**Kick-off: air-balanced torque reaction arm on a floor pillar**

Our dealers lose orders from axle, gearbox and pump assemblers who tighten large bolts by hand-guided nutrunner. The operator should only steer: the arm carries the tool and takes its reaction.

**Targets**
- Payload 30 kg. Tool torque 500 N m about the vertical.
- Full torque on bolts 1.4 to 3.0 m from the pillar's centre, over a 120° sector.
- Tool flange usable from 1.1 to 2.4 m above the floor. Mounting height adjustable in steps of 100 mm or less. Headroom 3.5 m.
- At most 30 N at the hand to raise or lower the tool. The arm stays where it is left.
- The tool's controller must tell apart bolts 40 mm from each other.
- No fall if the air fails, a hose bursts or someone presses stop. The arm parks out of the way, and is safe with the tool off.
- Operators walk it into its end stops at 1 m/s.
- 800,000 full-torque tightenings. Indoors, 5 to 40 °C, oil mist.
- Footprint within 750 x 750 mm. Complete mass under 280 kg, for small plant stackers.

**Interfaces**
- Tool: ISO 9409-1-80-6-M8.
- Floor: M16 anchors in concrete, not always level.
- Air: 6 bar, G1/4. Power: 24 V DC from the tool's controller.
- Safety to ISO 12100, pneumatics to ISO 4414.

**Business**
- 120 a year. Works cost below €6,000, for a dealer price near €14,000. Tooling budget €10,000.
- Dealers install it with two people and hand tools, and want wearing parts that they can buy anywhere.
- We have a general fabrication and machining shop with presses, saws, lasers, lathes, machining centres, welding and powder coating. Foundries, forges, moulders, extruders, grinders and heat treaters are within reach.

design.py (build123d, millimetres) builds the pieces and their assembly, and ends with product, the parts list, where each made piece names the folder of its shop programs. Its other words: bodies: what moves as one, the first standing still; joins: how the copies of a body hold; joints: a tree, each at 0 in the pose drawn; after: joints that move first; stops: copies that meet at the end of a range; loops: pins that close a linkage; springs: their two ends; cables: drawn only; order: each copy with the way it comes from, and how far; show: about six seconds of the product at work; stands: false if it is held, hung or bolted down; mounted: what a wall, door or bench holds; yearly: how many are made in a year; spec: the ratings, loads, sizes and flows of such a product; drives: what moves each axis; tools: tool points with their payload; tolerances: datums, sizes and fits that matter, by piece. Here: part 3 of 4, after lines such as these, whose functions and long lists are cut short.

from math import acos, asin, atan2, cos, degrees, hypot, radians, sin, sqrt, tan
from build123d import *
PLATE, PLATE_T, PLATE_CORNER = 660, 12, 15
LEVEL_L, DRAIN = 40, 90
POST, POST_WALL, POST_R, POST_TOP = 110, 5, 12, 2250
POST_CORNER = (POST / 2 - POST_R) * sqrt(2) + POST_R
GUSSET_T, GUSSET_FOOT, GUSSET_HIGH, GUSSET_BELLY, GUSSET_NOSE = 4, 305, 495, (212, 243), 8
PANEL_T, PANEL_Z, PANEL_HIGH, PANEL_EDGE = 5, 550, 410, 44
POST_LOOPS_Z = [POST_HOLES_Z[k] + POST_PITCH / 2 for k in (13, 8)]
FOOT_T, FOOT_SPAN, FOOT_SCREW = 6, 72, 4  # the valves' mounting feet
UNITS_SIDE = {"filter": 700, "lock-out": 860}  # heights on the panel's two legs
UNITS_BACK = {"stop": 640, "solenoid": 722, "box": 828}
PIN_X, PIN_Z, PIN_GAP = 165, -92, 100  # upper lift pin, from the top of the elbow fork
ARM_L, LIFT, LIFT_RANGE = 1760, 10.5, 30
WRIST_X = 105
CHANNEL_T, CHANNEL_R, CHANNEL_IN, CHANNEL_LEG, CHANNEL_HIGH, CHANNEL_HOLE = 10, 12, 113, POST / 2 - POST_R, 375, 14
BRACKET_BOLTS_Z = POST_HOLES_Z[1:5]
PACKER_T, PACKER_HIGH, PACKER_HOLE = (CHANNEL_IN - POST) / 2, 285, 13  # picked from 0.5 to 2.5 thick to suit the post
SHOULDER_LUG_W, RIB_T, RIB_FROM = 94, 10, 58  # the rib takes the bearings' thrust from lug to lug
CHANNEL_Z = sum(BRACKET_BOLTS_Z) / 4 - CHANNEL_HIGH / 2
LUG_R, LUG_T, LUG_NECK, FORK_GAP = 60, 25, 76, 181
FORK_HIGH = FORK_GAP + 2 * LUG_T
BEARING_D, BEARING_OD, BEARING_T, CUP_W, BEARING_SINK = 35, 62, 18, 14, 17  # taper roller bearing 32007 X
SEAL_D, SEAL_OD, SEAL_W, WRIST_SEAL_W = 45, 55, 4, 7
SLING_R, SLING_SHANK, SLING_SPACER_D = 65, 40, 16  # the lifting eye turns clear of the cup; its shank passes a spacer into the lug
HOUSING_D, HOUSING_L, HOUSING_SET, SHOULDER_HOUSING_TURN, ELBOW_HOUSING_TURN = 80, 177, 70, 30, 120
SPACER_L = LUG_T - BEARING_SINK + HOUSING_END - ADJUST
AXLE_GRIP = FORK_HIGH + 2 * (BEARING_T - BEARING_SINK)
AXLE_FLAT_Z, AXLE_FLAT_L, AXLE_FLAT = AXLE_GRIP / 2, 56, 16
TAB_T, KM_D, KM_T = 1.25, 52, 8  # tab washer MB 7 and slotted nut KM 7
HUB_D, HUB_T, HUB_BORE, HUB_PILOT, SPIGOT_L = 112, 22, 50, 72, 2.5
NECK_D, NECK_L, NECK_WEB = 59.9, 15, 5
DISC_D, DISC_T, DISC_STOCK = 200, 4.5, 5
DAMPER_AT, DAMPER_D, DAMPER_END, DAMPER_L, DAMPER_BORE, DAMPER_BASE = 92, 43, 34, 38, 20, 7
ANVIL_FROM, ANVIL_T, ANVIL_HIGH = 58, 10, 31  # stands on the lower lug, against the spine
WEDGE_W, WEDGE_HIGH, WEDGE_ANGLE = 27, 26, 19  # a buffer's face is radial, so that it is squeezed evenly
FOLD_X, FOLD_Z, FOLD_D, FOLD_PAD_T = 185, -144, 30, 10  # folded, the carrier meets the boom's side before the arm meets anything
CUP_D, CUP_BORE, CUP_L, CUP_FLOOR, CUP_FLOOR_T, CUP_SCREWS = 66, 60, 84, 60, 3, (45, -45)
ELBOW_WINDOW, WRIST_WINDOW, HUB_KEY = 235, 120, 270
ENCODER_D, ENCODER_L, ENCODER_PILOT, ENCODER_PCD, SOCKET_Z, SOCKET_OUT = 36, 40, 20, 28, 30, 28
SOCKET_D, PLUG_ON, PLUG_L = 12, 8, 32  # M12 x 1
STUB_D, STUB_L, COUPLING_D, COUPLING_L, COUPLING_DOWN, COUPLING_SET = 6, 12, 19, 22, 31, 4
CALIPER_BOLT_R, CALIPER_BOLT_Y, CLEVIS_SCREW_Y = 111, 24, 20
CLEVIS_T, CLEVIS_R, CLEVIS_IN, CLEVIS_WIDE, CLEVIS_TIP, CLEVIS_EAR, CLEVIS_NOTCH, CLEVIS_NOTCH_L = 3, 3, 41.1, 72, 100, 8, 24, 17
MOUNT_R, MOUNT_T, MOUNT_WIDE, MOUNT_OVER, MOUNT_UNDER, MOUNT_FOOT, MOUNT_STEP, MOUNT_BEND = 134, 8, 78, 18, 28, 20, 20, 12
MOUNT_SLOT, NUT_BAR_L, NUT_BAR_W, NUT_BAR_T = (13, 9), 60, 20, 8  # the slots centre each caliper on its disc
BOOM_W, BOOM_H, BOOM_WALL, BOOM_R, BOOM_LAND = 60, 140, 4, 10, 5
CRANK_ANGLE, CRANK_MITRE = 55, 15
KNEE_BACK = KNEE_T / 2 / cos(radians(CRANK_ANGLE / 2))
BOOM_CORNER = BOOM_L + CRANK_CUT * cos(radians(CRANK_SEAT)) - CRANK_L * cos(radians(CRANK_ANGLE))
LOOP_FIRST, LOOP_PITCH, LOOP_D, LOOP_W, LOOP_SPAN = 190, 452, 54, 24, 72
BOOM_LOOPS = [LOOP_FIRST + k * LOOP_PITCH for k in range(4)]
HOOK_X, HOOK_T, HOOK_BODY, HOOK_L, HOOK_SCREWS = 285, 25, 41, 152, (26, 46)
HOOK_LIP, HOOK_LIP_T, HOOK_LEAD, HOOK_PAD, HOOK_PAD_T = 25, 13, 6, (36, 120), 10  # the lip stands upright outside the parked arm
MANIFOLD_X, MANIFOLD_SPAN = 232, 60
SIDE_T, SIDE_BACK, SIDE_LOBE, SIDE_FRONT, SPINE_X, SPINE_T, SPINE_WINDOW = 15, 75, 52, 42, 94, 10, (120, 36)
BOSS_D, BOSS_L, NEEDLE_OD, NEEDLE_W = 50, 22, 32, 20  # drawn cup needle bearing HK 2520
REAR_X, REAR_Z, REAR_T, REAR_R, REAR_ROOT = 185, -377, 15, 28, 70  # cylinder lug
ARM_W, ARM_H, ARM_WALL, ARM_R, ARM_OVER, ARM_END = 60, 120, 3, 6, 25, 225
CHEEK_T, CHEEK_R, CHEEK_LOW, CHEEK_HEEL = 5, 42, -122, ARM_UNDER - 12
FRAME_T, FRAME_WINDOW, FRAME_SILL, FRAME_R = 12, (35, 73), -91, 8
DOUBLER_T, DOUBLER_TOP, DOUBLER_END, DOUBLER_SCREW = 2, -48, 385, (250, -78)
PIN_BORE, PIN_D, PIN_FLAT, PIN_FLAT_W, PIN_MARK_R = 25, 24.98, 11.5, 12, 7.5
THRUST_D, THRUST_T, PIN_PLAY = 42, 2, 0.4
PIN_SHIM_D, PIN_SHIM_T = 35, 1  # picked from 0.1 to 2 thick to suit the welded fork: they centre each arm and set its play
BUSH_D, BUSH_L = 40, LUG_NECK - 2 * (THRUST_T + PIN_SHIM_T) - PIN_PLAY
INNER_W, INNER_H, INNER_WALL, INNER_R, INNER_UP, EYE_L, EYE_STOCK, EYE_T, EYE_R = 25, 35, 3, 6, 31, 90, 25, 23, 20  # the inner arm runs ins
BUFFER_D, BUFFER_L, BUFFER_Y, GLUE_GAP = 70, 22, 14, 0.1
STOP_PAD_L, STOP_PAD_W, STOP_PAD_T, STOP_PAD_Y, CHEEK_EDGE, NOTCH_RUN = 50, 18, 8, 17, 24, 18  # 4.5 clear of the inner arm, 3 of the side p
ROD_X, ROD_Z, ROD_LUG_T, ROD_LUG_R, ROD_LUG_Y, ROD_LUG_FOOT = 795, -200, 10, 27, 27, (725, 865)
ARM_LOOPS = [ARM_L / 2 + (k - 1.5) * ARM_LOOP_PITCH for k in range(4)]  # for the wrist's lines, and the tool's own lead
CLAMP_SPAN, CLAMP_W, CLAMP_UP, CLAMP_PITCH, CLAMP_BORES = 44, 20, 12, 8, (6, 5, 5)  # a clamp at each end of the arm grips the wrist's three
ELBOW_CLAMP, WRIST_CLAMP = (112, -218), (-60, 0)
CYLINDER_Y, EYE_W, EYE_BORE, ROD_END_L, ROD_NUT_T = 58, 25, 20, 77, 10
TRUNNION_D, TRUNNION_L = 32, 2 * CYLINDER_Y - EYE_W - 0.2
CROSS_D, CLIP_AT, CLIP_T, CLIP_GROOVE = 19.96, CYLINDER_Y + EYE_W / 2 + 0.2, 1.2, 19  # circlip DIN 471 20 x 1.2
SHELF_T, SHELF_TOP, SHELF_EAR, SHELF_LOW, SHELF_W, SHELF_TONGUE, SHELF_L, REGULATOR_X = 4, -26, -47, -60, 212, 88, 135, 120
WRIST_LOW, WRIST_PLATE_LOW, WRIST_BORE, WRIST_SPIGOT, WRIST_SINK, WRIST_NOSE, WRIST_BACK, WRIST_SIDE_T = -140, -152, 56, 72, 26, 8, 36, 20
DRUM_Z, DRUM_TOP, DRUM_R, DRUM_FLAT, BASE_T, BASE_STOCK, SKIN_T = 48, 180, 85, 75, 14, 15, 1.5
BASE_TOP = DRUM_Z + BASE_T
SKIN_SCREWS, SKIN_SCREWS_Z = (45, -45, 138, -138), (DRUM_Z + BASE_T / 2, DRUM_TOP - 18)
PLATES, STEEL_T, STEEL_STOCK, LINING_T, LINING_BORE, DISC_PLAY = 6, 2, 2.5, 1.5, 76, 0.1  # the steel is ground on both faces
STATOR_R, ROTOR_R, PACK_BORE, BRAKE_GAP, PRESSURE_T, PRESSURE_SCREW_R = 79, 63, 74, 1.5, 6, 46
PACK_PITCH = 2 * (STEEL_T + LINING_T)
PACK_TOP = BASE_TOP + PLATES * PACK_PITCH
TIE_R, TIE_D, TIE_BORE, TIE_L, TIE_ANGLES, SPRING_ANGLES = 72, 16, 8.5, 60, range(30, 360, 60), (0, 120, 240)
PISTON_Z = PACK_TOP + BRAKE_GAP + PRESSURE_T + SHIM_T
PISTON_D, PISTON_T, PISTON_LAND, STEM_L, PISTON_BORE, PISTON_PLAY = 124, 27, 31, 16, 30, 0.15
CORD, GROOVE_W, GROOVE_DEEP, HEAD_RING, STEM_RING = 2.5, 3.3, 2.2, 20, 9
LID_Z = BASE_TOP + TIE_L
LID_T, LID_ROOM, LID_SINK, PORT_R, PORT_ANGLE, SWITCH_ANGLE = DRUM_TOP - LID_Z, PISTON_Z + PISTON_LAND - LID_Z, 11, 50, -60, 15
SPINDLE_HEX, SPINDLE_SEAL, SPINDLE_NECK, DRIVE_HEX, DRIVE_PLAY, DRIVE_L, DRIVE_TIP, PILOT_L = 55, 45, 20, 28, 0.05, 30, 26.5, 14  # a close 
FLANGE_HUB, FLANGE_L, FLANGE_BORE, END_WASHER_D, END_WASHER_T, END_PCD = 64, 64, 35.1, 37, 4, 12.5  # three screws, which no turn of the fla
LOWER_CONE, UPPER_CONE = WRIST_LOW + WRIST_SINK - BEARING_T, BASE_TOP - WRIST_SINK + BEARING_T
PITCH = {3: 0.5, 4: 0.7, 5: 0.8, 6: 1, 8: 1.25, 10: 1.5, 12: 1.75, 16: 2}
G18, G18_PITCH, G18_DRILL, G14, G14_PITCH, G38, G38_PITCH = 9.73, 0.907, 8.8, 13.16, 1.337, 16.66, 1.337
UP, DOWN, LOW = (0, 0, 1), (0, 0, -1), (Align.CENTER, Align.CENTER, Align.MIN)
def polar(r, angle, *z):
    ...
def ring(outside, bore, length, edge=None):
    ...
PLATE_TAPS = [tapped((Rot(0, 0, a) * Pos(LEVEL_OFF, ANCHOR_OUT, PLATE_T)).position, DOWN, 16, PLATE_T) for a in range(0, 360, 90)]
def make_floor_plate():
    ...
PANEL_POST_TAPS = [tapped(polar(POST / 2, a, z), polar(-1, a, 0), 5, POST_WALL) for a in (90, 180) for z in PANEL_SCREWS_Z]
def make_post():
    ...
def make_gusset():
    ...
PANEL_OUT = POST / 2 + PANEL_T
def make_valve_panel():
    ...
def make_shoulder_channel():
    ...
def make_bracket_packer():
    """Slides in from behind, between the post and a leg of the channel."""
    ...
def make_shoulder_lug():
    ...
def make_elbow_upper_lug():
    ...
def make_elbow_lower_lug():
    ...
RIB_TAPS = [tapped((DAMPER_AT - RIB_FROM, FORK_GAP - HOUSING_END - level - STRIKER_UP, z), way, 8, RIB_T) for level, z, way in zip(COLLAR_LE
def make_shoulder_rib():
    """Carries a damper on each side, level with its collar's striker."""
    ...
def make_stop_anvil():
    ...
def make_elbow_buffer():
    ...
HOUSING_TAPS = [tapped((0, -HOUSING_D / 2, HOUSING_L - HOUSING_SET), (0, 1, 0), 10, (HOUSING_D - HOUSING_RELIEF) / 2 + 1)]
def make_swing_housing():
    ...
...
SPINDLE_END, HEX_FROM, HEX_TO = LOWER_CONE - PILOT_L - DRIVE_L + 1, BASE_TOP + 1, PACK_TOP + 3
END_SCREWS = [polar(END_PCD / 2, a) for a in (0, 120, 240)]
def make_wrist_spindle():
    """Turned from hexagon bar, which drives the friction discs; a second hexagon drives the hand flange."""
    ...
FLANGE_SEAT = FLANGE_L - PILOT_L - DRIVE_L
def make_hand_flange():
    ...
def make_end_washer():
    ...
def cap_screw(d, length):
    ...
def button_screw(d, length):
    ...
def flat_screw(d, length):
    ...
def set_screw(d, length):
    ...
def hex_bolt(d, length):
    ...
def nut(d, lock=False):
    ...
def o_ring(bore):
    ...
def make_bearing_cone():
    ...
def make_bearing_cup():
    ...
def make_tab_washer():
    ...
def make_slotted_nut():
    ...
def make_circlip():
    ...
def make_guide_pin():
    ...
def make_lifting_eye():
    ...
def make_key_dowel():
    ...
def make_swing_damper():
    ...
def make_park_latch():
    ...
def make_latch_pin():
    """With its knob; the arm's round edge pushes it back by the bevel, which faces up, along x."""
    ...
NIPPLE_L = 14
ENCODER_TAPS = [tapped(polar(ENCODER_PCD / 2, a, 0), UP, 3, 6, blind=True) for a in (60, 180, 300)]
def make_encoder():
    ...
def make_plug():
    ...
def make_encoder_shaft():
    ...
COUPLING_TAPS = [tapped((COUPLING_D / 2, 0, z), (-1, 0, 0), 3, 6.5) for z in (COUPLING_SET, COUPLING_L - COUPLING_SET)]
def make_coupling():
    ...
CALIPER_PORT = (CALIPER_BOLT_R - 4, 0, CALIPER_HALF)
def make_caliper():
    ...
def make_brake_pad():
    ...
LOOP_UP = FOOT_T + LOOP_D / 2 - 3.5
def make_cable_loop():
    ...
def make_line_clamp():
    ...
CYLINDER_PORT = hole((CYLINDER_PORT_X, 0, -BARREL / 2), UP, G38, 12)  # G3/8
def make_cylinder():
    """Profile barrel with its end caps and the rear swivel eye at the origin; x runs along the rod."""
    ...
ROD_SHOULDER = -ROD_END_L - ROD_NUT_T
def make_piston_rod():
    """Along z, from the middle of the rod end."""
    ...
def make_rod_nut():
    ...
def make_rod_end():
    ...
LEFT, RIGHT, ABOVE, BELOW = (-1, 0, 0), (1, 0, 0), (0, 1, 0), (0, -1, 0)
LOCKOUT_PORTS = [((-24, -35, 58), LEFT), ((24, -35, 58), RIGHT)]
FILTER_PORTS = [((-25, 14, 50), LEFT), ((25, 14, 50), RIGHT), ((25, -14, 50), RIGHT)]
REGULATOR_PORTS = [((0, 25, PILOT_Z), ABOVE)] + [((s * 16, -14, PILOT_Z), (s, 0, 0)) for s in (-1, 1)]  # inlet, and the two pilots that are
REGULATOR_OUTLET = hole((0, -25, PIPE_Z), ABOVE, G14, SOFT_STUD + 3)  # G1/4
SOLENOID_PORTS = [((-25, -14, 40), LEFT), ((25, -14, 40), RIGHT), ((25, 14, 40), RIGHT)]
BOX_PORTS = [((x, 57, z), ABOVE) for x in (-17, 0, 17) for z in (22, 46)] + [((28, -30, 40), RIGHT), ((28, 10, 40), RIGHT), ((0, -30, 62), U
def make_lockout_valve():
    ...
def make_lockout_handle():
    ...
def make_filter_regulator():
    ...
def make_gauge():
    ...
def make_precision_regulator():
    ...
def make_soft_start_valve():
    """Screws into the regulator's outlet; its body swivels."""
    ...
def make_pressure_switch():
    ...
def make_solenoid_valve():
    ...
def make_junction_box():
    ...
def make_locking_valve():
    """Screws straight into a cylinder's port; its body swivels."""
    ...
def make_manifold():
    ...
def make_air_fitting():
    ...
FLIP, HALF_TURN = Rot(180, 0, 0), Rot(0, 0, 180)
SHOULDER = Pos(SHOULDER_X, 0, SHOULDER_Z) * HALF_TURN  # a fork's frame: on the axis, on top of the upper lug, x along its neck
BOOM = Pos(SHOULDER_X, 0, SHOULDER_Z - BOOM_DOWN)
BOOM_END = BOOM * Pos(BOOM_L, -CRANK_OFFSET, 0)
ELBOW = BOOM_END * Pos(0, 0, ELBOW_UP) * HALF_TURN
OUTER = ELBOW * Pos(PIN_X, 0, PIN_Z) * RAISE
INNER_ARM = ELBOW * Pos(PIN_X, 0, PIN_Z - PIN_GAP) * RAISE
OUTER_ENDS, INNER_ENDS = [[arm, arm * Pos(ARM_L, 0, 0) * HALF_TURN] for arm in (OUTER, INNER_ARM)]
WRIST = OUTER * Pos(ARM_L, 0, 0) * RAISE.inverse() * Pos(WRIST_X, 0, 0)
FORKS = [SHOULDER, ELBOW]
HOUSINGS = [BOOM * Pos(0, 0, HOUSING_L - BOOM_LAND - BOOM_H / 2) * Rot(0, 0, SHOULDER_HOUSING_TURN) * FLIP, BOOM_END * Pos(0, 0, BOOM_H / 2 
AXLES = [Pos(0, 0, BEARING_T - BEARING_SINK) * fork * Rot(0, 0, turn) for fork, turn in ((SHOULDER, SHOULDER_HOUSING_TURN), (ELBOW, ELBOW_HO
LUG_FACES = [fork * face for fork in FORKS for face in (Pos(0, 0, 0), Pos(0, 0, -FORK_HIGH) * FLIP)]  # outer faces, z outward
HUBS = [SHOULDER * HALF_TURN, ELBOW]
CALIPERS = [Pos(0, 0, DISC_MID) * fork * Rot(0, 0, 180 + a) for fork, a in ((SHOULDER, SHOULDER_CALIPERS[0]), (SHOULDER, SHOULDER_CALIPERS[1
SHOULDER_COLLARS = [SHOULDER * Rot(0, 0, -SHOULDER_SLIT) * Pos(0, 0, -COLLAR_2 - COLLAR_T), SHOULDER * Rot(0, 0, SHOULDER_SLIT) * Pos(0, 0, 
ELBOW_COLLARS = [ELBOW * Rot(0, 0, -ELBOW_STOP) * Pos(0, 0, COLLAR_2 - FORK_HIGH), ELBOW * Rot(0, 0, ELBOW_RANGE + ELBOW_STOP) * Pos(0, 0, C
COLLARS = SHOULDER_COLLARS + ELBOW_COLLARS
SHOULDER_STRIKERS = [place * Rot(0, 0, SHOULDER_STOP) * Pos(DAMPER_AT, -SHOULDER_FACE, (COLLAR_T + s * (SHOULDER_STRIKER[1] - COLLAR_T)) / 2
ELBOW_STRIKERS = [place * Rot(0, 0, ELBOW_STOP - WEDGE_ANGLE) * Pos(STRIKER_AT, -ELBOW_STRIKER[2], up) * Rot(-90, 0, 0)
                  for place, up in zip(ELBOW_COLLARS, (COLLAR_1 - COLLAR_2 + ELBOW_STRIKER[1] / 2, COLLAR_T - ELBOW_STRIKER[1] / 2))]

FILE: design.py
RIB = SHOULDER * Pos(RIB_FROM, RIB_T / 2, LUG_T - FORK_HIGH) * Rot(90, 0, 0)
ANVIL = ELBOW * Pos(ANVIL_FROM, 0, LUG_T - FORK_HIGH)
FOLD = ELBOW * Pos(FOLD_X, -LUG_NECK / 2 - SIDE_T, FOLD_Z) * Rot(90, 0, 0)
REAR_PIN, ROD_PIN = ELBOW * Pos(REAR_X, 0, REAR_Z), OUTER * Pos(ROD_X, 0, ROD_Z)
STRUT = ROD_PIN.position - REAR_PIN.position
STRUT_TILT = Rot(0, -degrees(asin(STRUT.Z / STRUT.length)), 0)
STRUTS = REAR_PIN * STRUT_TILT
CYLINDERS = [STRUTS * Pos(0, s * CYLINDER_Y, 0) for s in (1, -1)]
RODS = [place * Pos(STRUT.length, 0, 0) * Rot(0, 90, 0) for place in CYLINDERS]
PIVOTS = [ELBOW * Pos(PIN_X, 0, PIN_Z), ELBOW * Pos(PIN_X, 0, PIN_Z - PIN_GAP), WRIST * Pos(-WRIST_X, 0, 0), WRIST * Pos(-WRIST_X, 0, -PIN_GAP)]
LIFT_MOUNT = PIVOTS[0] * Location(Plane((0, LUG_NECK / 2 + SIDE_T, 0), x_dir=DOWN, z_dir=ABOVE))
LID = WRIST * Pos(0, 0, LID_Z)
ENCODERS = [*[hub * Pos(0, 0, HUB_TOP) * Rot(0, 0, ELBOW_WINDOW) for hub in HUBS], LID * Pos(0, 0, LID_TOP) * Rot(0, 0, WRIST_WINDOW), LIFT_MOUNT * Pos(0, 0, LIFT_MOUNT_L)]
COUPLINGS = [place * Pos(0, 0, -COUPLING_DOWN) * Rot(0, 0, turn) for place, turn in zip(ENCODERS, [HUB_KEY - ELBOW_WINDOW] * 2 + [0, 0])]
CUPS = [place * Pos(0, 0, -NECK_L) for place in ENCODERS[:3]]
WRIST_BEARINGS = [WRIST * Pos(0, 0, BASE_TOP - WRIST_SINK), WRIST * Pos(0, 0, WRIST_LOW + WRIST_SINK) * FLIP]
BEARINGS = [face * Pos(0, 0, -BEARING_SINK) for face in LUG_FACES] + WRIST_BEARINGS
FLANGE = WRIST * Pos(0, 0, LOWER_CONE - FLANGE_L)
UNIT = {name: Location(Plane((0, PANEL_OUT, z), x_dir=LEFT, z_dir=ABOVE)) for name, z in UNITS_SIDE.items()}
UNIT |= {name: Location(Plane((-PANEL_OUT, 0, z), x_dir=BELOW, z_dir=LEFT)) for name, z in UNITS_BACK.items()}
REGULATOR = STRUTS * Location(Plane((REGULATOR_X, 0, SHELF_LOW), x_dir=BELOW, z_dir=DOWN))
SOFT_START = REGULATOR * Location(Plane(REGULATOR_OUTLET["at"], x_dir=RIGHT, z_dir=BELOW))
MANIFOLD = BOOM * Pos(MANIFOLD_X, 0, -BOOM_H / 2) * FLIP
LOOPS = [BOOM * Location(Plane((x, BOOM_W / 2, 0), x_dir=UP, z_dir=ABOVE)) for x in BOOM_LOOPS]
LOOPS += [Location(Plane((POST / 2, 0, z), x_dir=ABOVE, z_dir=RIGHT)) for z in POST_LOOPS_Z]
LOOPS += [OUTER * Location(Plane((x, ARM_W / 2, ARM_OVER - ARM_H / 2), x_dir=UP, z_dir=ABOVE)) for x in ARM_LOOPS]
CLAMPS = [ELBOW * Location(Plane((ELBOW_CLAMP[0], LUG_NECK / 2 + SIDE_T, ELBOW_CLAMP[1]), x_dir=LEFT, z_dir=ABOVE)),
          WRIST * Location(Plane((WRIST_CLAMP[0], LUG_NECK / 2 + WRIST_SIDE_T, WRIST_CLAMP[1]), x_dir=UP, z_dir=ABOVE))]
SWITCH = LID * Pos(polar(PORT_R, SWITCH_ANGLE, LID_T))
PRESSURE = WRIST * Pos(0, 0, PACK_TOP + BRAKE_GAP)
HOOK = BOOM * Location(Plane((HOOK_X + HOOK_T / 2, -BOOM_W / 2 - HOOK_PAD_T, 0), x_dir=BELOW, z_dir=LEFT))
LATCH = HOOK * Location(Plane(LATCH_TAPS[0]["at"], x_dir=ABOVE, z_dir=RIGHT))
STOP_PADS = [end * Rot(0, -LIFT_RANGE, 0) * Pos(BUFFER_D / 2, s * (STOP_PAD_Y + STOP_PAD_W / 2), -PIN_GAP) * Rot(0, 90, 0) for end in OUTER_ENDS for s in (1, -1)]

ROTORS = [WRIST * Pos(0, 0, BASE_TOP + k * PACK_PITCH + STEEL_T + LINING_T) for k in range(PLATES)]


def upright(y):
    """Stands a flat piece on edge, with its underside at y and its thickness toward -y."""
    return Pos(0, y, 0) * Rot(90, 0, 0)


def both_sides(frame, y):
    """Two places y to each side of a frame, with z outward."""
    return [frame * Rot(turn, 0, 0) * Pos(0, 0, y) for turn in (-90, 90)]


def pair(frame, y, thickness):
    """Two like plates, their inner faces y to each side of a frame."""
    return [frame * upright(y + thickness), frame * upright(-y)]


def screwed(frame, holes, proud=0):
    """The places of screws in these holes, their heads proud of the holes' mouths."""
    return [frame * Location(Plane(h["at"], z_dir=-Vector(h["along"]))) * Pos(0, 0, proud) for h in holes]


def across(end, angle):
    """A pin through an arm's end, with its x toward the set screw."""
    return end * Rot(90, 0, 0) * Rot(0, 0, angle)


PINS = [across(OUTER_ENDS[0], SET_ANGLE) * FLIP, across(INNER_ENDS[0], EYE_SET), across(OUTER_ENDS[1], SET_ANGLE), across(INNER_ENDS[1], EYE_SET)]
POST_BOLTS = [Location(Plane((0, CHANNEL_IN / 2 + CHANNEL_T, z), z_dir=ABOVE)) for z in BRACKET_BOLTS_Z]
POST_NUTS = [place * FLIP * Pos(0, 0, CHANNEL_IN + 2 * CHANNEL_T) for place in POST_BOLTS]
CALIPER_BOLTS = [place * Pos(CALIPER_BOLT_R, s * CALIPER_BOLT_Y, 0) for place in CALIPERS for s in (-1, 1)]
CLEVIS_OUT, WASHER_8, WASHER_12 = CLEVIS_IN / 2 + CLEVIS_T, 1.6, 2.5
FEET = [(place, FOOT_SPAN) for place in [*UNIT.values(), REGULATOR]] + [(MANIFOLD, MANIFOLD_SPAN)] + [(place, LOOP_SPAN) for place in LOOPS] + [(place, CLAMP_SPAN) for place in CLAMPS]
AT = {  # small parts, each with its z toward the side that it is put in from
    "Levelling screw": screwed(Location(), PLATE_TAPS, LEVEL_L - PLATE_T),
    "Levelling nut": screwed(Location(), PLATE_TAPS),
    "Bracket bolt": [place * Pos(0, 0, WASHER_12) for place in POST_BOLTS],
    "Panel screw": screwed(Location(), PANEL_POST_TAPS, PANEL_T),
    "Post washer": POST_BOLTS + POST_NUTS,
    "Post nut": [place * Pos(0, 0, WASHER_12) for place in POST_NUTS],
    "Swing seal": [face * Pos(0, 0, -LUG_T) for face in LUG_FACES],
    "Bearing spacer": [face * Pos(0, 0, -BEARING_SINK - SPACER_L) for face in LUG_FACES],
    "Axle set screw with thread lock": [p for place in HOUSINGS for p in screwed(place, HOUSING_TAPS, 20 + AXLE_FLAT - HOUSING_D / 2)],
    "Cap screw": [p for face in LUG_FACES[1::2] for p in screwed(face, CAP_HOLES)],
    "Disc screw": [p for hub in HUBS for p in screwed(hub, HUB_HOLES[:4], DISC_T)],
    "Collar screw": [p for place in COLLARS for p in screwed(place, COLLAR_HOLES[:1])],
    "Key dowel": [p for place, seats in zip(COLLARS, [SHOULDER_KEY_SEATS] * 2 + [ELBOW_KEY_SEATS] * 2) for p in screwed(place, seats)],
    "Swing damper": screwed(RIB, RIB_TAPS),
    "Damper screw with thread lock": screwed(RIB, RIB_TAPS, DAMPER_BASE),
    "Elbow buffer": both_sides(ANVIL * Pos(WEDGE_W / 2, 0, ANVIL_HIGH - WEDGE_HIGH / 2), ANVIL_T / 2),
    "Encoder screw": [p for place in ENCODERS for p in screwed(place, ENCODER_TAPS, NECK_WEB)],
    "Coupling screw": [p for place in COUPLINGS for p in screwed(place, COUPLING_TAPS, -0.51)],
    "Encoder plug": [place * Location(Plane((SOCKET_OUT - PLUG_ON, 0, SOCKET_Z), z_dir=RIGHT)) for place in ENCODERS],
    "Mount screw": screwed(LIFT_MOUNT, LIFT_MOUNT_HOLES[:3]),
    "Cup screw with thread lock": [p for place in CUPS for p in screwed(place, cup_holes(CUP_D, CUP_SCREWS))] + screwed(LIFT_MOUNT, LIFT_CUP_HOLES),
    "Clevis screw with thread lock": [place * Location(Plane((MOUNT_R + MOUNT_T, s * CLEVIS_SCREW_Y, 0), z_dir=RIGHT)) for place in CALIPERS for s in (-1, 1)],
    "Caliper bolt": [place * Pos(0, 0, CLEVIS_OUT + WASHER_8) for place in CALIPER_BOLTS],
    "Caliper washer": [place * Pos(0, 0, CLEVIS_OUT) for place in CALIPER_BOLTS],
    "Caliper nut": [place * FLIP * Pos(0, 0, CLEVIS_OUT) for place in CALIPER_BOLTS],
    "Hook screw": screwed(HOOK, HOOK_HOLES),
    "Foot screw": [place * Pos(s * span / 2, 0, FOOT_T) for place, span in FEET for s in (-1, 1)],
    "Pivot boss": [p for place in PIVOTS[:2] for p in both_sides(place, LUG_NECK / 2)],
    "Needle bearing": [p for place in PIVOTS for p in both_sides(place, LUG_NECK / 2)],
    "Pin set screw with thread lock": [place * Pos(PIN_FLAT + 10, 0, 0) * Rot(0, 90, 0) for place in PINS],
    "Circlip": [p for place in (REAR_PIN, ROD_PIN) for p in both_sides(place, CLIP_AT + 0.05)],
    "Shelf screw": screwed(STRUTS, SHELF_HOLES),
    "Locking valve": [place * Location(Plane(CYLINDER_PORT["at"], x_dir=RIGHT, z_dir=DOWN)) for place in CYLINDERS],
    "Spindle screw with thread lock": [FLANGE * Pos(*at, FLANGE_SEAT - END_WASHER_T) * FLIP for at in END_SCREWS],
    "Doubler screw with thread lock": screwed(OUTER, DOUBLER_TAPS, DOUBLER_T),
    "Pressure screw with thread lock": screwed(PRESSURE, PRESSURE_HOLES, -0.5),
    "Wrist seal": [place * Pos(0, 0, BEARING_T + 0.5) for place in WRIST_BEARINGS],
    "Tie screw": screwed(LID, LID_HOLES[:6]),
    "Air fitting": [*[place * Pos(CALIPER_PORT) for place in CALIPERS], LID * Pos(polar(PORT_R, PORT_ANGLE, LID_T))],
    "Cover screw": [p for z in SKIN_SCREWS_Z for p in screwed(WRIST, skin_taps(z)[:-1], SKIN_T + 0.05) + screwed(WRIST, skin_taps(z)[-1:], SKIN_T)],
}

if __name__ == "__main__":
    def copies(piece, places):
        return [place * piece for place in places]

    assembly = Compound(children=[
        Location() * make_floor_plate(),  # Floor plate-1
        Location() * make_post(),  # Post-1
        *copies(make_gusset(), [Rot(0, 0, a) * Pos(POST_CORNER, 0, PLATE_T) * upright(GUSSET_T / 2) for a in range(45, 360, 90)]),  # Gusset
        *copies(hex_bolt(16, LEVEL_L), AT["Levelling screw"]),  # Levelling screw
        *copies(nut(16), AT["Levelling nut"]),  # Levelling nut
        Location() * make_valve_panel(),  # Valve panel-1
        UNIT["lock-out"] * make_lockout_valve(),  # Lock-out valve-1
        UNIT["lock-out"] * make_lockout_handle(),  # Lock-out handle-1
        UNIT["filter"] * make_filter_regulator(),  # Filter regulator-1
        UNIT["filter"] * Pos(0, 0, 75) * make_gauge(),  # Gauge-1
        UNIT["stop"] * make_solenoid_valve(),  # Stop valve-1
        UNIT["solenoid"] * make_solenoid_valve(),  # Solenoid valve-1
        UNIT["box"] * make_junction_box(),  # Junction box-1
        *copies(hex_bolt(12, 160), AT["Bracket bolt"]),  # Bracket bolt
        *copies(make_bracket_packer(), pair(Pos(0, 0, CHANNEL_Z + CHANNEL_HIGH / 2), POST / 2, PACKER_T)),  # Bracket packer
        *copies(button_screw(5, 10), AT["Panel screw"]),  # Panel screw
        *copies(ring(24, 13, WASHER_12), AT["Post washer"]),  # Post washer
        *copies(nut(12, lock=True), AT["Post nut"]),  # Post nut
        # shoulder and elbow
        Location() * make_shoulder_channel(),  # Shoulder channel-1
        *copies(make_shoulder_lug(), [face * Pos(0, 0, -LUG_T) for face in LUG_FACES[:2]]),  # Shoulder lug
        RIB * make_shoulder_rib(),  # Shoulder rib-1
        LUG_FACES[2] * Pos(0, 0, -LUG_T) * make_elbow_upper_lug(),  # Elbow upper lug-1
        LUG_FACES[3] * Pos(0, 0, -LUG_T) * make_elbow_lower_lug(),  # Elbow lower lug-1
        *copies(make_swing_damper(), AT["Swing damper"]),  # Swing damper
        *copies(cap_screw(8, 16), AT["Damper screw with thread lock"]),  # Damper screw with thread lock
        ANVIL * upright(ANVIL_T / 2) * make_stop_anvil(),  # Stop anvil-1
        *copies(make_elbow_buffer(), AT["Elbow buffer"]),  # Elbow buffer
        *copies(make_bearing_cup(), BEARINGS),  # Bearing cup
        *copies(make_bearing_cone(), BEARINGS),  # Bearing cone
        *copies(ring(SEAL_OD, SEAL_D, SEAL_W), AT["Swing seal"]),  # Swing seal
        *copies(make_bearing_spacer(), AT["Bearing spacer"]),  # Bearing spacer
        *copies(make_swing_axle(), AXLES),  # Swing axle
        *copies(make_tab_washer(), [place * Pos(0, 0, -AXLE_GRIP - TAB_T) for place in AXLES]),  # Tab washer
        *copies(make_slotted_nut(), [place * Pos(0, 0, -AXLE_GRIP - TAB_T - KM_T) for place in AXLES]),  # Slotted nut
        *copies(set_screw(10, 20), AT["Axle set screw with thread lock"]),  # Axle set screw with thread lock
        *copies(make_bearing_cap(), LUG_FACES[1::2]),  # Bearing cap
        *copies(cap_screw(8, 20), AT["Cap screw"]),  # Cap screw
        *copies(make_disc_hub(), HUBS),  # Disc hub
        *copies(make_brake_disc(), [fork * Pos(0, 0, HUB_T) for fork in FORKS]),  # Brake disc
        *copies(cap_screw(8, 50), AT["Disc screw"]),  # Disc screw
        ELBOW * Pos(SLING_R, 0, 0) * make_eye_spacer(),  # Eye spacer-1
        ELBOW * Pos(SLING_R, 0, HUB_T + DISC_T) * make_lifting_eye(),  # Lifting eye-1
        *copies(make_shoulder_stop_collar(), SHOULDER_COLLARS),  # Shoulder stop collar
        *copies(make_shoulder_striker(), SHOULDER_STRIKERS),  # Shoulder striker
        *copies(make_elbow_stop_collar(), ELBOW_COLLARS),  # Elbow stop collar
        *copies(make_elbow_striker(), ELBOW_STRIKERS),  # Elbow striker
        *copies(cap_screw(5, 25), AT["Collar screw"]),  # Collar screw
        *copies(make_key_dowel(), AT["Key dowel"]),  # Key dowel
        # encoders
        *copies(make_encoder(), ENCODERS),  # Encoder
        *copies(make_encoder_shaft(), ENCODERS),  # Encoder shaft
        *copies(make_plug(), AT["Encoder plug"]),  # Encoder plug
        *copies(cap_screw(3, 10), AT["Encoder screw"]),  # Encoder screw
        *copies(make_coupling(), COUPLINGS),  # Coupling
        *copies(set_screw(3, 6), AT["Coupling screw"]),  # Coupling screw
        *copies(make_sensor_cup(), CUPS),  # Sensor cup
        LIFT_MOUNT * make_lift_sensor_mount(),  # Lift sensor mount-1
        *copies(cap_screw(5, 50), AT["Mount screw"]),  # Mount screw
        LIFT_MOUNT * make_lift_sensor_cover(),  # Lift sensor cover-1
        *copies(button_screw(4, 8), AT["Cup screw with thread lock"]),  # Cup screw with thread lock
        # boom
        *copies(make_swing_housing(), HOUSINGS),  # Swing housing
        BOOM * make_boom_tube(),  # Boom tube-1
        BOOM * Pos(BOOM_CORNER - KNEE_BACK, 0, 0) * Rot(0, 0, -CRANK_ANGLE / 2) * Location(Plane.YZ) * make_knee_plate(),  # Knee plate-1
        BOOM * Pos(BOOM_CORNER, 0, 0) * Rot(0, 0, -CRANK_ANGLE) * make_crank_tube(),  # Crank tube-1
        BOOM * Pos(0, 0, BOOM_H / 2) * make_shoulder_caliper_mount(),  # Shoulder caliper mount-1
        CALIPERS[2] * Location(Plane((MOUNT_R, 0, -ELBOW_MOUNT_H), x_dir=ABOVE, z_dir=RIGHT)) * make_elbow_caliper_mount(),  # Elbow caliper mount-1
        *copies(make_caliper_clevis(), CALIPERS),  # Caliper clevis
        *copies(make_nut_bar(), [place * Location(Plane((MOUNT_R - CLEVIS_T - NUT_BAR_T, 0, 0), x_dir=ABOVE, z_dir=RIGHT)) for place in CALIPERS]),  # Nut bar
        *copies(button_screw(8, 20), AT["Clevis screw with thread lock"]),  # Clevis screw with thread lock
        *copies(make_caliper(), CALIPERS),  # Caliper
        *copies(make_brake_pad(), [place * side for place in CALIPERS for side in (Location(), FLIP)]),  # Brake pad
        *copies(hex_bolt(8, 60), AT["Caliper bolt"]),  # Caliper bolt
        *copies(ring(16, 8.4, WASHER_8), AT["Caliper washer"]),  # Caliper washer
        *copies(nut(8, lock=True), AT["Caliper nut"]),  # Caliper nut
        BOOM * Pos(HOOK_X, 0, 0) * upright(-BOOM_W / 2) * make_hook_pad(),  # Hook pad-1
        HOOK * make_parking_hook(),  # Parking hook-1
        *copies(cap_screw(8, 50), AT["Hook screw"]),  # Hook screw
        LATCH * make_park_latch(),  # Park latch-1
        LATCH * make_latch_pin(),  # Latch pin-1
        MANIFOLD * make_manifold(),  # Brake manifold-1
        *copies(make_cable_loop(), LOOPS),  # Cable loop
        *copies(make_line_clamp(), CLAMPS),  # Line clamp
        *copies(button_screw(FOOT_SCREW, 10), AT["Foot screw"]),  # Foot screw
        # elbow carrier
        pair(ELBOW, LUG_NECK / 2, SIDE_T)[0] * make_elbow_sensor_plate(),  # Elbow sensor plate-1
        pair(ELBOW, LUG_NECK / 2, SIDE_T)[1] * make_elbow_side_plate(),  # Elbow side plate-1
        ELBOW * Pos(SPINE_X, 0, -FORK_HIGH / 2) * Rot(0, 90, 0) * make_elbow_spine(),  # Elbow spine-1
        ELBOW * upright(REAR_T / 2) * make_cylinder_lug(),  # Cylinder lug-1
        FOLD * make_fold_stop(),  # Fold stop-1
        FOLD * Pos(0, 0, FOLD_L) * make_fold_pad(),  # Fold pad-1
        *copies(make_pivot_boss(), AT["Pivot boss"]),  # Pivot boss
        *copies(ring(NEEDLE_OD, PIN_BORE, NEEDLE_W, 0.4), AT["Needle bearing"]),  # Needle bearing
        # parallelogram
        OUTER * make_outer_arm_tube(),  # Outer arm tube-1
        *copies(make_arm_frame(), [end * Location(Plane.YZ.offset(ARM_END)) for end in OUTER_ENDS]),  # Arm frame
        *copies(make_arm_cheek(), [p for end in OUTER_ENDS for p in pair(end, ARM_W / 2 - CHEEK_T, CHEEK_T)]),  # Arm cheek
        *copies(make_stop_pad(), STOP_PADS),  # Stop pad
        *copies(make_arm_doubler(), [p for end in OUTER_ENDS for p in pair(end, ARM_W / 2, DOUBLER_T)]),  # Arm doubler
        *copies(cap_screw(5, 6), AT["Doubler screw with thread lock"]),  # Doubler screw with thread lock
        *copies(make_arm_strap(), [end * upright(0) for end in OUTER_ENDS]),  # Arm strap
        *copies(make_pin_sleeve(), [place * Pos(0, 0, -BUSH_L / 2) for place in PINS[::2]]),  # Pin sleeve
        *copies(make_rod_lug(), pair(OUTER, ROD_LUG_Y - ROD_LUG_T, ROD_LUG_T)),  # Rod lug
        INNER_ARM * make_inner_arm_tube(),  # Inner arm tube-1
        *copies(make_inner_arm_eye(), [end * upright(EYE_T / 2) for end in INNER_ENDS]),  # Inner arm eye
        PINS[0] * make_sensor_pin(),  # Sensor pin-1
        *copies(make_link_pin(), PINS[1:]),  # Link pin
        *copies(set_screw(8, 10), AT["Pin set screw with thread lock"]),  # Pin set screw with thread lock
        *copies(ring(THRUST_D, PIN_BORE + 0.2, THRUST_T), [p for end in OUTER_ENDS for p in both_sides(end, BUSH_L / 2 + PIN_SHIM_T)]),  # Thrust washer
        *copies(ring(PIN_SHIM_D, PIN_BORE + 0.1, PIN_SHIM_T), [p for ends, wide in ((OUTER_ENDS, BUSH_L), (INNER_ENDS, EYE_T)) for end in ends for p in both_sides(end, wide / 2)]),  # Pin shim
        *copies(make_distance_bush(), [p for end in INNER_ENDS for p in both_sides(end, EYE_T / 2 + PIN_SHIM_T)]),  # Distance bush
        *copies(make_lift_buffer(), [p for end in INNER_ENDS for p in both_sides(end, BUFFER_Y)]),  # Lift buffer
        # cylinders
        *copies(make_trunnion(), [place * upright(TRUNNION_L / 2) for place in (REAR_PIN, ROD_PIN)]),  # Trunnion
        *copies(make_cross_pin(), [place * upright(0) for place in (REAR_PIN, ROD_PIN)]),  # Cross pin
        *copies(make_circlip(), AT["Circlip"]),  # Circlip
        *copies(make_cylinder(), CYLINDERS),  # Air cylinder
        *copies(make_piston_rod(), RODS),  # Piston rod
        *copies(make_rod_nut(), [place * Pos(0, 0, ROD_SHOULDER) for place in RODS]),  # Rod nut
        *copies(make_rod_end(), RODS),  # Rod end
        STRUTS * make_valve_shelf(),  # Valve shelf-1
        *copies(cap_screw(10, 35), AT["Shelf screw"]),  # Shelf screw
        REGULATOR * make_precision_regulator(),  # Precision regulator-1
        SOFT_START * make_soft_start_valve(),  # Soft-start valve-1
        *copies(make_locking_valve(), AT["Locking valve"]),  # Locking valve
        # wrist
        *copies(make_wrist_side_plate(), pair(WRIST, LUG_NECK / 2, WRIST_SIDE_T)),  # Wrist side plate
        WRIST * make_wrist_housing(),  # Wrist housing-1
        WRIST * Pos(0, 0, DRUM_Z) * make_brake_base(),  # Brake base-1
        *copies(ring(BEARING_OD, SPINDLE_SEAL, WRIST_SEAL_W), AT["Wrist seal"]),  # Wrist seal
        WRIST * make_wrist_spindle(),  # Wrist spindle-1
        FLANGE * make_hand_flange(),  # Hand flange-1
        FLANGE * Pos(0, 0, FLANGE_SEAT - END_WASHER_T) * make_end_washer(),  # End washer-1

        FLANGE * Pos(0, 0, FLANGE_SEAT) * ring(26, 19, SPINDLE_END - LOWER_CONE + FLANGE_L - FLANGE_SEAT),  # Preload shim-1
        *copies(cap_screw(6, 20), AT["Spindle screw with thread lock"]),  # Spindle screw with thread lock
        *copies(make_tie_tube(), [WRIST * Pos(polar(TIE_R, a, BASE_TOP)) for a in TIE_ANGLES]),  # Tie tube
        *copies(make_guide_pin(), [WRIST * Pos(polar(TIE_R, a, DRUM_Z + 1)) for a in SPRING_ANGLES]),  # Guide pin
        *copies(make_brake_stator(), [WRIST * Pos(0, 0, BASE_TOP + k * PACK_PITCH) for k in range(PLATES)]),  # Brake stator
        *copies(make_friction_disc(), ROTORS),  # Friction disc
        *copies(ring(2 * ROTOR_R, LINING_BORE, LINING_T), [place * Pos(0, 0, z) for place in ROTORS for z in (-LINING_T, STEEL_T)]),  # Disc lining
        *copies(make_return_spring(), [WRIST * Pos(polar(TIE_R, a, BASE_TOP)) for a in SPRING_ANGLES]),  # Return spring
        PRESSURE * make_pressure_plate(),  # Pressure plate-1
        PRESSURE * Pos(0, 0, PRESSURE_T) * make_brake_shim(),  # Brake shim-1
        *copies(flat_screw(5, 16), AT["Pressure screw with thread lock"]),  # Pressure screw with thread lock
        WRIST * Pos(0, 0, PISTON_Z) * make_brake_piston(),  # Brake piston-1
        WRIST * Pos(0, 0, PISTON_Z + HEAD_RING) * o_ring(PISTON_D - 2 * GROOVE_DEEP),  # Piston seal-1
        WRIST * Pos(0, 0, PISTON_Z + PISTON_LAND + STEM_RING) * o_ring(HUB_BORE - 2 * GROOVE_DEEP),  # Stem seal-1
        LID * make_brake_cylinder(),  # Brake cylinder-1
        *copies(cap_screw(8, 120), AT["Tie screw"]),  # Tie screw
        *copies(make_air_fitting(), AT["Air fitting"]),  # Air fitting
        SWITCH * make_pressure_switch(),  # Pressure switch-1
        WRIST * make_drum_cover(),  # Drum cover-1
        WRIST * Location(Plane((-DRUM_FLAT, 0, 0), x_dir=BELOW, z_dir=LEFT)) * make_drum_flat_cover(),  # Drum flat cover-1
        *copies(button_screw(4, 8), AT["Cover screw"]),  # Cover screw
    ])


# ================================================================ product
YELLOW, BLACK, ZINC, SILVER = "#f2a812 paint", "#17181b paint", "zinc steel", "#b9bdc2 paint"
S235, S355, ALU, ALLOY = "mild steel S235", "structural steel S355", "aluminium 6061-T6", "alloy steel 42CrMo4"


def made(material, finish, *names, **more):
    return {name: {"folder": name.lower().replace(" ", "_"), "material": material, "finish": finish, **more} for name in names}


def bought(name, finish, grams, material="steel", **more):
    return {"bought": name, "finish": finish, "material": material, "grams": grams, **more}


def thread(d, pitch, start, end, male=False):
    return {"male": male, "d": d, "pitch": pitch, "from": list(start), "to": list(end)}


def threads(holes):
    return [thread(h["tap"], PITCH[h["tap"]], h["at"], Vector(h["at"]) + Vector(h["along"]) * h["wall"]) for h in holes]


def n(name, *numbers):
    return [f"{name}-{k}" for k in numbers or [1]]


def upto(name, last, first=1):
    return n(name, *range(first, last + 1))


def way(frame, *direction):
    return list((Location((0, 0, 0), frame.orientation) * Pos(*direction or UP)).position)


def spot(frame, *point):
    return list((frame * Pos(*point or (0, 0, 0))).position)


def put(names, direction=UP, travel=60):
    return [{"put": names, "from": list(direction), "travel": travel}]


def fit(name, *numbers, travel=60):
    """Puts small parts in one by one, each along its own axis."""
    return [step for k in numbers or range(1, len(AT[name]) + 1) for step in put(n(name, k), way(AT[name][k - 1]), travel)]


def led(names, *moves):
    """Puts copies in along several straight moves, given from their place outward."""
    return [{"put": names, "path": [list(Vector(direction) * length) for direction, length in moves]}]


def group(name, *steps):
    return [{"group": name, "steps": sum(steps, [])}]


def first(*names):
    return [{"put": list(names)}]


def welds(one, others):
    return [[one, other, "weld"] for other in others]


def paired(ones, others, how):
    return [[a, b, how] for a, b in zip(ones, others)]


def encoder_steps(k, into):
    """An encoder gets its coupling, and is screwed to its seat from inside."""
    axis = way(ENCODERS[k - 1])
    return group(f"encoder {k}", first(f"Encoder-{k}", f"Encoder shaft-{k}"), put(n("Coupling", k), -Vector(axis), 30), fit("Coupling screw", 2 * k, travel=20)) + group(
        f"sensor {k}", first(into), put([f"@encoder {k}"], axis, 50), fit("Encoder screw", 3 * k - 2, 3 * k - 1, 3 * k, travel=90))


def swing_steps(k):
    """Seals, spacers, bearings and axle join a fork to its housing."""
    upper, lower = 2 * k - 1, 2 * k
    return (fit("Swing seal", upper, lower, travel=40) + fit("Bearing spacer", upper, lower, travel=40) + put([f"Bearing cup-{upper}", f"Bearing cone-{upper}"], UP, 80) + put([f"Bearing cup-{lower}", f"Bearing cone-{lower}"], DOWN, 40)
            + put(n("Swing axle", k), UP, 330) + put(n("Tab washer", k), DOWN, 30) + put(n("Slotted nut", k), DOWN, 30) + fit("Axle set screw with thread lock", k, travel=30)
            + put(n("Bearing cap", k), DOWN, 30) + fit("Cap screw", *range(4 * k - 3, 4 * k + 1), travel=25))


def cup_steps(k):
    """The plug is tightened first; the cup's slot passes over it."""
    return fit("Encoder plug", k, travel=35) + put(n("Sensor cup", k), UP, 90) + fit("Cup screw with thread lock", 2 * k - 1, 2 * k, travel=12)


def collar_steps(k, name, side):
    """The dowels are driven home first, and then the collar is clamped."""
    return put([f"@{name}"], side) + fit("Key dowel", 2 * k - 1, 2 * k, travel=26) + fit("Collar screw", k, travel=30)


def brake_steps(k, calipers):
    steps = encoder_steps(k, f"Disc hub-{k}") + put([f"@sensor {k}"], UP, 80) + fit("Coupling screw", 2 * k - 1) + put(n("Brake disc", k), UP, 80) + fit("Disc screw", *range(4 * k - 3, 4 * k + 1))
    for c, side in calipers:
        steps += put([f"Caliper-{c}", *n("Brake pad", 2 * c - 1, 2 * c)], way(CALIPERS[c - 1], 0, side, 0), 110)
        steps += fit("Caliper washer", 2 * c - 1, 2 * c) + fit("Caliper bolt", 2 * c - 1, 2 * c, travel=70) + fit("Air fitting", c)
        steps += [step for k in (2 * c - 1, 2 * c) for step in led(n("Caliper nut", k), (DOWN, 14), (way(CALIPERS[c - 1], 0, side, 0), 110))]
    return steps + cup_steps(k)


def unit_steps(names, k):
    """A unit is set on its foot and gets its two screws."""
    return put(names, way(FEET[k - 1][0]), 40) + fit("Foot screw", 2 * k - 1, 2 * k, travel=15)


def arm_pivot_steps(k):
    """At the elbow (1) or wrist (2): shims, washers, bushes and both pins."""
    steps = [step for name in ("Pin shim", "Thrust washer") for step in led(n(name, 2 * k - 1, 2 * k), (way(OUTER_ENDS[k - 1]), 70))] + put(n("Pin shim", 2 * k + 3, 2 * k + 4), DOWN, 70)
    for b in (2 * k - 1, 2 * k):
        steps += group(f"buffer {b}", first(f"Distance bush-{b}"), put(n("Lift buffer", b), ABOVE, 30)) + put([f"@buffer {b}"], DOWN, 70)
    for name in (["Sensor pin-1", "Link pin-1"], ["Link pin-2", "Link pin-3"])[k - 1]:
        steps += put([name], BELOW, 140)
    return steps + fit("Pin set screw with thread lock", 2 * k - 1, 2 * k, travel=45)


ALONG, ARM_UP = way(OUTER, *RIGHT), way(OUTER)
THREADING = PIN_GAP * cos(radians(LIFT)) + EYE_R + FRAME_SILL + 1.5  # lifts the inner arm's eye over the sills of the frames, and keeps its tube under the sleeve
ORDER = [
    first("Floor plate-1"), put(n("Post"), UP, 50),
    *[put(n("Gusset", k + 1), polar(1, 45 + 90 * k, 0), 420) for k in range(4)],
    fit("Levelling nut"), fit("Levelling screw"),
    group("bracket", first("Shoulder channel-1"), put(n("Shoulder lug", 1), RIGHT), put(n("Shoulder lug", 2), RIGHT), put(n("Shoulder rib"), RIGHT, 150)),
    group("boom", first("Boom tube-1"), put(n("Swing housing", 1), LEFT), put(n("Knee plate"), RIGHT), put(n("Crank tube"), RIGHT), put(n("Swing housing", 2), BELOW), put(["Shoulder caliper mount-1", "Elbow caliper mount-1"]),
          put(n("Hook pad"), BELOW)),
    group("carrier", first("Elbow spine-1"), put(n("Elbow lower lug"), DOWN), put(n("Stop anvil"), RIGHT), put(n("Elbow upper lug")), put(n("Elbow sensor plate"), BELOW), put(n("Elbow side plate"), ABOVE),
          fit("Pivot boss"), put(n("Fold stop"), ABOVE), put(n("Cylinder lug"), DOWN), put(n("Trunnion", 1), BELOW, 90)),
    group("outer arm", first("Outer arm tube-1"), put(n("Arm frame", 1), -Vector(ALONG)), put(n("Arm frame", 2), ALONG),
          put(n("Arm cheek", 1, 2), -Vector(ALONG)), put(n("Arm cheek", 3, 4), ALONG), *[put(n("Stop pad", k + 1), way(place, *DOWN), 70) for k, place in enumerate(STOP_PADS)],
          put(n("Pin sleeve", 1, 2), BELOW, 90),
          put(n("Arm doubler", 1, 4), BELOW), put(n("Arm doubler", 2, 3), ABOVE), *[put(n("Arm strap", k + 1), way(end, *polar(1, 150)[:1], 0, 0.5), 80) for k, end in enumerate(OUTER_ENDS)],
          put(n("Rod lug", 1, 2), DOWN), put(n("Trunnion", 2), BELOW, 90)),
    group("inner arm", first("Inner arm tube-1"), put(n("Inner arm eye", 1), -Vector(ALONG)), put(n("Inner arm eye", 2), ALONG)),
    group("wrist frame", first("Wrist housing-1"), put(n("Brake base")), put(n("Wrist side plate", 1), BELOW), put(n("Wrist side plate", 2), ABOVE)),
    *[group(f"{joint.lower()} stop {k}", first(f"{joint} stop collar-{k}"), put(n(f"{joint} striker", k), way(place), 20))
      for joint, places in (("Shoulder", SHOULDER_STRIKERS), ("Elbow", ELBOW_STRIKERS)) for k, place in enumerate(places, 1)],
    group("shoulder", first("@bracket"), fit("Swing damper", travel=40), fit("Damper screw with thread lock")),
    put(["@shoulder"], RIGHT, 120), put(n("Bracket packer", 1, 2), LEFT, 110), fit("Post washer", 1, 2, 3, 4), fit("Bracket bolt", travel=170),
    fit("Post washer", 5, 6, 7, 8, travel=30), fit("Post nut", travel=30),
    group("boom with stops", first("@boom"), collar_steps(1, "shoulder stop 1", UP), collar_steps(2, "shoulder stop 2", UP), collar_steps(3, "elbow stop 1", DOWN), collar_steps(4, "elbow stop 2", DOWN),
          *[put(n("Caliper clevis", c)) + put(n("Nut bar", c), way(CALIPERS[c - 1], *LEFT), 40) + fit("Clevis screw with thread lock", 2 * c - 1, 2 * c, travel=40) for c in (1, 2, 3)],
          put(n("Parking hook"), BELOW), fit("Hook screw", travel=70), put(["Park latch-1", "Latch pin-1"], BELOW, 30),
          unit_steps(n("Brake manifold"), 7), *[unit_steps(n("Cable loop", k), 7 + k) for k in (1, 2, 3, 4)]),
    put(["@boom with stops"], RIGHT, 200), swing_steps(1), brake_steps(1, [(1, 1), (2, -1)]),
    group("elbow", first("@carrier"), put(n("Elbow buffer", 1, 2), RIGHT, 40), put(n("Fold pad"), ABOVE), fit("Needle bearing", 1, 2, 3, 4)),
    led(["@elbow"], (LEFT, 150), (BELOW, 200)), swing_steps(2),
    group("outer arm with loops", first("@outer arm"), fit("Doubler screw with thread lock", travel=12), *[unit_steps(n("Cable loop", k), 7 + k) for k in (7, 8, 9, 10)]),
    led(["@outer arm with loops"], (ALONG, 110), (BELOW, 200)), led(["@inner arm"], (ARM_UP, THREADING), (ALONG, ARM_L + 150)), arm_pivot_steps(1),
    encoder_steps(3, "Brake cylinder-1"),
    group("piston", first("Brake piston-1"), put(["Piston seal-1", "Stem seal-1"]), put(n("Brake shim"), DOWN), put(n("Pressure plate"), DOWN), fit("Pressure screw with thread lock", travel=25)),
    *[group(f"lined disc {k}", first(f"Friction disc-{k}"), put(n("Disc lining", 2 * k - 1), DOWN, 10), put(n("Disc lining", 2 * k), UP, 10)) for k in range(1, PLATES + 1)],
    group("lid", first("@sensor 3"), put(["@piston"], DOWN, 70)),
    group("wrist", first("@wrist frame"), fit("Needle bearing", 5, 6, 7, 8), put(["Bearing cup-5", "Bearing cone-5"]), put(["Bearing cup-6", "Bearing cone-6"], DOWN), fit("Wrist seal"),
          put(n("Wrist spindle"), UP, 260), put(n("Hand flange"), DOWN), put(n("Preload shim"), DOWN), put(n("End washer"), DOWN), fit("Spindle screw with thread lock"),
          put(upto("Guide pin", 3), UP, 30), put(upto("Tie tube", 6), UP, 30),
          *[put([name], UP, 130) for k in range(1, PLATES + 1) for name in (f"Brake stator-{k}", f"@lined disc {k}")],
          put(upto("Return spring", 3), UP, 80), put(["@lid"], UP, 80), fit("Tie screw", travel=130), fit("Coupling screw", 5, travel=90),
          put(n("Drum cover"), UP, 200), put(n("Drum flat cover"), UP, 140), fit("Cover screw", travel=12), fit("Air fitting", 4), put(n("Pressure switch")), cup_steps(3)),
    put(["@wrist"], LEFT, 150), arm_pivot_steps(2),
    *[group(f"cylinder {k}", first(f"Air cylinder-{k}", f"Piston rod-{k}"), put(n("Rod nut", k), way(RODS[k - 1])), put(n("Rod end", k), way(RODS[k - 1])), fit("Locking valve", k, travel=20)) for k in (1, 2)],
    led(["@cylinder 2"], (ABOVE, 34), (way(STRUTS, *DOWN), 250)), put(n("Cross pin", 1, 2), BELOW, 160), put(["@cylinder 1"], BELOW, 100), fit("Circlip", travel=10),
    put(n("Valve shelf"), way(STRUTS, *DOWN), 100), fit("Shelf screw", travel=40), unit_steps(n("Precision regulator"), 6), put(n("Soft-start valve"), way(SOFT_START), 20),
    put(n("Eye spacer")), brake_steps(2, [(3, -1)]), put(n("Lifting eye")),
    encoder_steps(4, "Lift sensor mount-1"), put(["@sensor 4"], BELOW), fit("Mount screw"), fit("Coupling screw", 7),
    fit("Encoder plug", 4, travel=35), put(n("Lift sensor cover"), BELOW, 100), fit("Cup screw with thread lock", 7, travel=12),
    *[unit_steps(n("Cable loop", k), 7 + k) for k in (5, 6)], *[unit_steps(n("Line clamp", k), 17 + k) for k in (1, 2)],
    put(n("Valve panel"), (-1, 1, 0), 100), fit("Panel screw", travel=20),
    *[unit_steps(names, k + 1) for k, names in enumerate([["Filter regulator-1", "Gauge-1"], ["Lock-out valve-1", "Lock-out handle-1"], n("Stop valve"), n("Solenoid valve"), n("Junction box")])],
]


def via(body, frame, *points):
    """Points of a line's way, each a place and a heading in a frame."""
    return [[body, spot(frame, *at), way(frame, *Vector(heading).normalized())] for at, heading in points]


def out_of(body, frame, port, length=NIPPLE_L):
    return via(body, frame, (Vector(port[0]) + Vector(port[1]) * length, port[1]))


def into(*port):
    return [[body, at, [-v for v in heading]] for body, at, heading in out_of(*port)]


def fixed(*points):
    return via("pillar", Location(), *points)


def beside(points, angle, radius=8):
    """The way of one line round the middle of a bundle."""
    side, own = Vector(ABOVE), []
    for body, at, heading in points:
        side = (side - Vector(heading) * side.dot(Vector(heading))).normalized()
        own.append([body, list(Vector(at) + side.rotate(Axis((0, 0, 0), heading), angle) * radius), heading])
    return own


def line(d, finish, *points):
    """A hose or lead; each sharp turn gets a point in its middle, which keeps it round."""
    points = sum(points, [])
    through = points[:1]
    for (body, *start), end in zip(points, points[1:]):
        a, first, b, last = [Vector(v) for v in (*start, *end[1:])]
        pull = (b - a).length / cos(radians(first.get_angle(last)) / 4) ** 2
        if body == end[0] and first.get_angle(last) > 60:
            through.append([body, list((a + b) / 2 + (first - last) * pull / 8), list(((b - a) * 6 - (first + last) * pull).normalized())])
        through.append(end)
    return {"d": d, "finish": finish, "through": through}


def through_loops(body, frames):
    return [point for frame in frames for point in via(body, frame, ((0, 0, LOOP_UP), ABOVE))]


def to_socket(body, k):
    return into(body, AT["Encoder plug"][k - 1], ((0, 0, 0), UP), PLUG_L)


def to_fitting(body, k):
    return into(body, AT["Air fitting"][k - 1], ((0, 0, 0), UP))


def round_post(k):
    """From the top of the junction box to the front of the post."""
    (across, _, out), _ = BOX_PORTS[k]
    return out_of("pillar", UNIT["box"], BOX_PORTS[k]) + fixed(((-50 - out / 2, -68 - out / 3, 985 - across / 2), (0.7, -0.5, 0.5)), ((52 + out / 3, -62 - out / 3, 1050 - across / 2), (0.6, 0.55, 0.55)))


def up_from_boom(z):
    """Through the boom's last loop, close to its foot, and up to the elbow's brake and encoder."""
    return via("boom", BOOM_END, ((-190, 188, z - 18), RIGHT), ((-94, 192, z - 4), (0.9, 0, 0.42)), ((-73 - z, 190, 30 + z), (0.05, 0, 1)))


def along_arm(k):
    """From under the elbow, through both clamps and the arm's loops, to the side of the drum; it passes close to both pins, and sags between loop and clamp."""
    off = (k - 1) * CLAMP_PITCH
    clamps = [via(body, frame, *[((off, s * CLAMP_W / 2, CLAMP_UP), ABOVE) for s in (-1, 1)]) for body, frame in zip(("carrier", "wrist"), CLAMPS)]
    return (via("carrier", ELBOW, ((62 - off / 2, 42, off - 410), (0.85, 0.5, 0))) + clamps[0] + via("carrier", ELBOW, ((PIN_X, 72, off - 156), (1, 0, -0.1)))
            + via("outer arm", OUTER, ((210, 66, off - 105), RIGHT)) + [point for frame in LOOPS[6:] for point in via("outer arm", frame, ((off, 0, LOOP_UP - 12), ABOVE))]
            + via("outer arm", OUTER, ((ARM_L - 210, 66, off - 75), RIGHT)) + clamps[1] + via("wrist", WRIST, ((5 - off, 96, 75), UP), ((5 - off, 96, DRUM_TOP - 15), UP)))


# The bundle runs up the post, along the boom, and twists on the elbow's axis, where its length stays the same.
# It slants down through the boom's last loop, and so keeps out of the lift sensor cover's sweep.
BUNDLE = (through_loops("pillar", LOOPS[4:6]) + via("boom", BOOM, ((112, 92, -60), (0.6, -0.1, 0.8))) + through_loops("boom", LOOPS[:3])
          + via("boom", BOOM_END, ((-190, 207, 22), RIGHT), ((-94, 207, 4), (0.88, 0, -0.47)), ((-68, 205, -40), (0.05, -0.1, -1)), ((-45, 95, -180), (0.3, -1, -0.3)), ((0, 0, -255), DOWN)))
COIL = fixed(*[((-142 - 1.75 * k, 165 * sin(radians(90 * k)), 655 + 165 * cos(radians(90 * k))), (-0.007, cos(radians(90 * k)), -sin(radians(90 * k)))) for k in range(1, 20)])
HOSE_D, FERRULE_D, FERRULE_L, HOSE_STUD_L, GLAND_D = 20, 25, 60, 12, 20
HOSE_FRAMES = [Location(Plane(at, z_dir=heading)) for at, heading in (((-285, 45, 190), (0.75, 0, 0.65)), ((-295, -20, 190), (0.6, 0, 0.8)))]
HOSE_ENDS = [via("pillar", frame, ((0, 0, 0), UP), ((0, 0, FERRULE_L), UP)) for frame in HOSE_FRAMES]
HOSE_STUDS = [via("pillar", frame, ((0, 0, -HOSE_STUD_L), UP), ((0, 0, 0), UP)) for frame in HOSE_FRAMES]
BLUE, GREY, LEAD = "#2a62d8 plastic", "#8f9296 plastic", "black rubber"

# Air, 6 bar from the works' main: hose -> lock-out valve -> filter regulator, and from its tee
#   -> stop valve -> long tube 8 -> precision regulator under the cylinders -> soft-start valve -> steel pipes -> a locking valve in each cylinder's port.
#      The locking valves' pilots (tube 4) are teed from the end of the long tube: if it bursts or is vented, both shut, and the arm stays up.
#      They are set to shut at 4.7 bar, just over the balance pressure, so that the arm also stays up when the main fades slowly.
#      Under 3.5 bar the soft-start valve passes only 60 Nl/min. The bare arm floats at 2.6 bar, so with its tool off it rises at 0.35 m/s at most, and meets its buffers with 1.5 J.
#   -> solenoid valve -> manifold -> three calipers and the wrist brake (tube 6). This branch has no check valve: the lock-out vents it back through the filter regulator and its gauge.
# 24 V DC, 0.4 A, fused at 1 A in the tool's controller, which stands in its own cabinet: grey conduit -> junction box, and from there by M12 leads
#   ports 1 to 4: lift, shoulder, elbow and wrist encoder, 45 mA each, on the controller's position inputs;
#   port 5: the pressure switch in the wrist brake's cylinder, 10 mA: the tool runs only while it reads 4.5 bar, and only if it has opened since the last tightening;
#   port 6: spare, capped;
#   port 7: solenoid valve, 85 mA, on the output that frees the brakes;
#   port 8: stop valve, 85 mA, in series with the controller's stop button.
# The stop button, or a loss of 24 V, cuts the tool and drops both valves: the long tube vents, the cylinders are shut off, and all four brakes close.
# For a tool change the arm is lowered into its hook until the latch snaps in; the air is locked out, and the locking valves' buttons vent the cylinders.
# The latch is drawn again only once the regulator is set for the new load.
CABLES = [
    line(HOSE_D, GREY, HOSE_ENDS[0], fixed(((-116, 100, 470), (0.12, 0.1, 1)), ((-112, 117, 750), UP)), into("pillar", UNIT["lock-out"], LOCKOUT_PORTS[1])),
    line(HOSE_D, GREY, HOSE_ENDS[1], fixed(((-210, -8, 440), UP), ((-210, 0, 722), UP)), into("pillar", UNIT["box"], BOX_PORTS[8])),
    *[line(FERRULE_D, ZINC, end) for end in HOSE_ENDS],  # their crimped ferrules
    *[line(d, ZINC, stud) for d, stud in zip((G14, GLAND_D), HOSE_STUDS)],  # G1/4 for the works' main, and the M20 gland for the controller's cabinet
    line(8, BLUE, out_of("pillar", UNIT["lock-out"], LOCKOUT_PORTS[0]), fixed(((92, 113, 770), DOWN)), into("pillar", UNIT["filter"], FILTER_PORTS[0])),
    line(6, BLUE, out_of("pillar", UNIT["filter"], FILTER_PORTS[1]), into("pillar", UNIT["solenoid"], SOLENOID_PORTS[0])),
    line(8, BLUE, out_of("pillar", UNIT["filter"], FILTER_PORTS[2]), into("pillar", UNIT["stop"], SOLENOID_PORTS[0])),
    line(8, BLUE, out_of("pillar", UNIT["stop"], SOLENOID_PORTS[1]), fixed(((-30, -82, 660), (0.8, 0, 0.6)), ((70, -58, 900), (0.15, 0.2, 1))), BUNDLE,
         via("carrier", ELBOW, ((95, 0, -462), RIGHT)), into("cylinders", REGULATOR, REGULATOR_PORTS[0])),
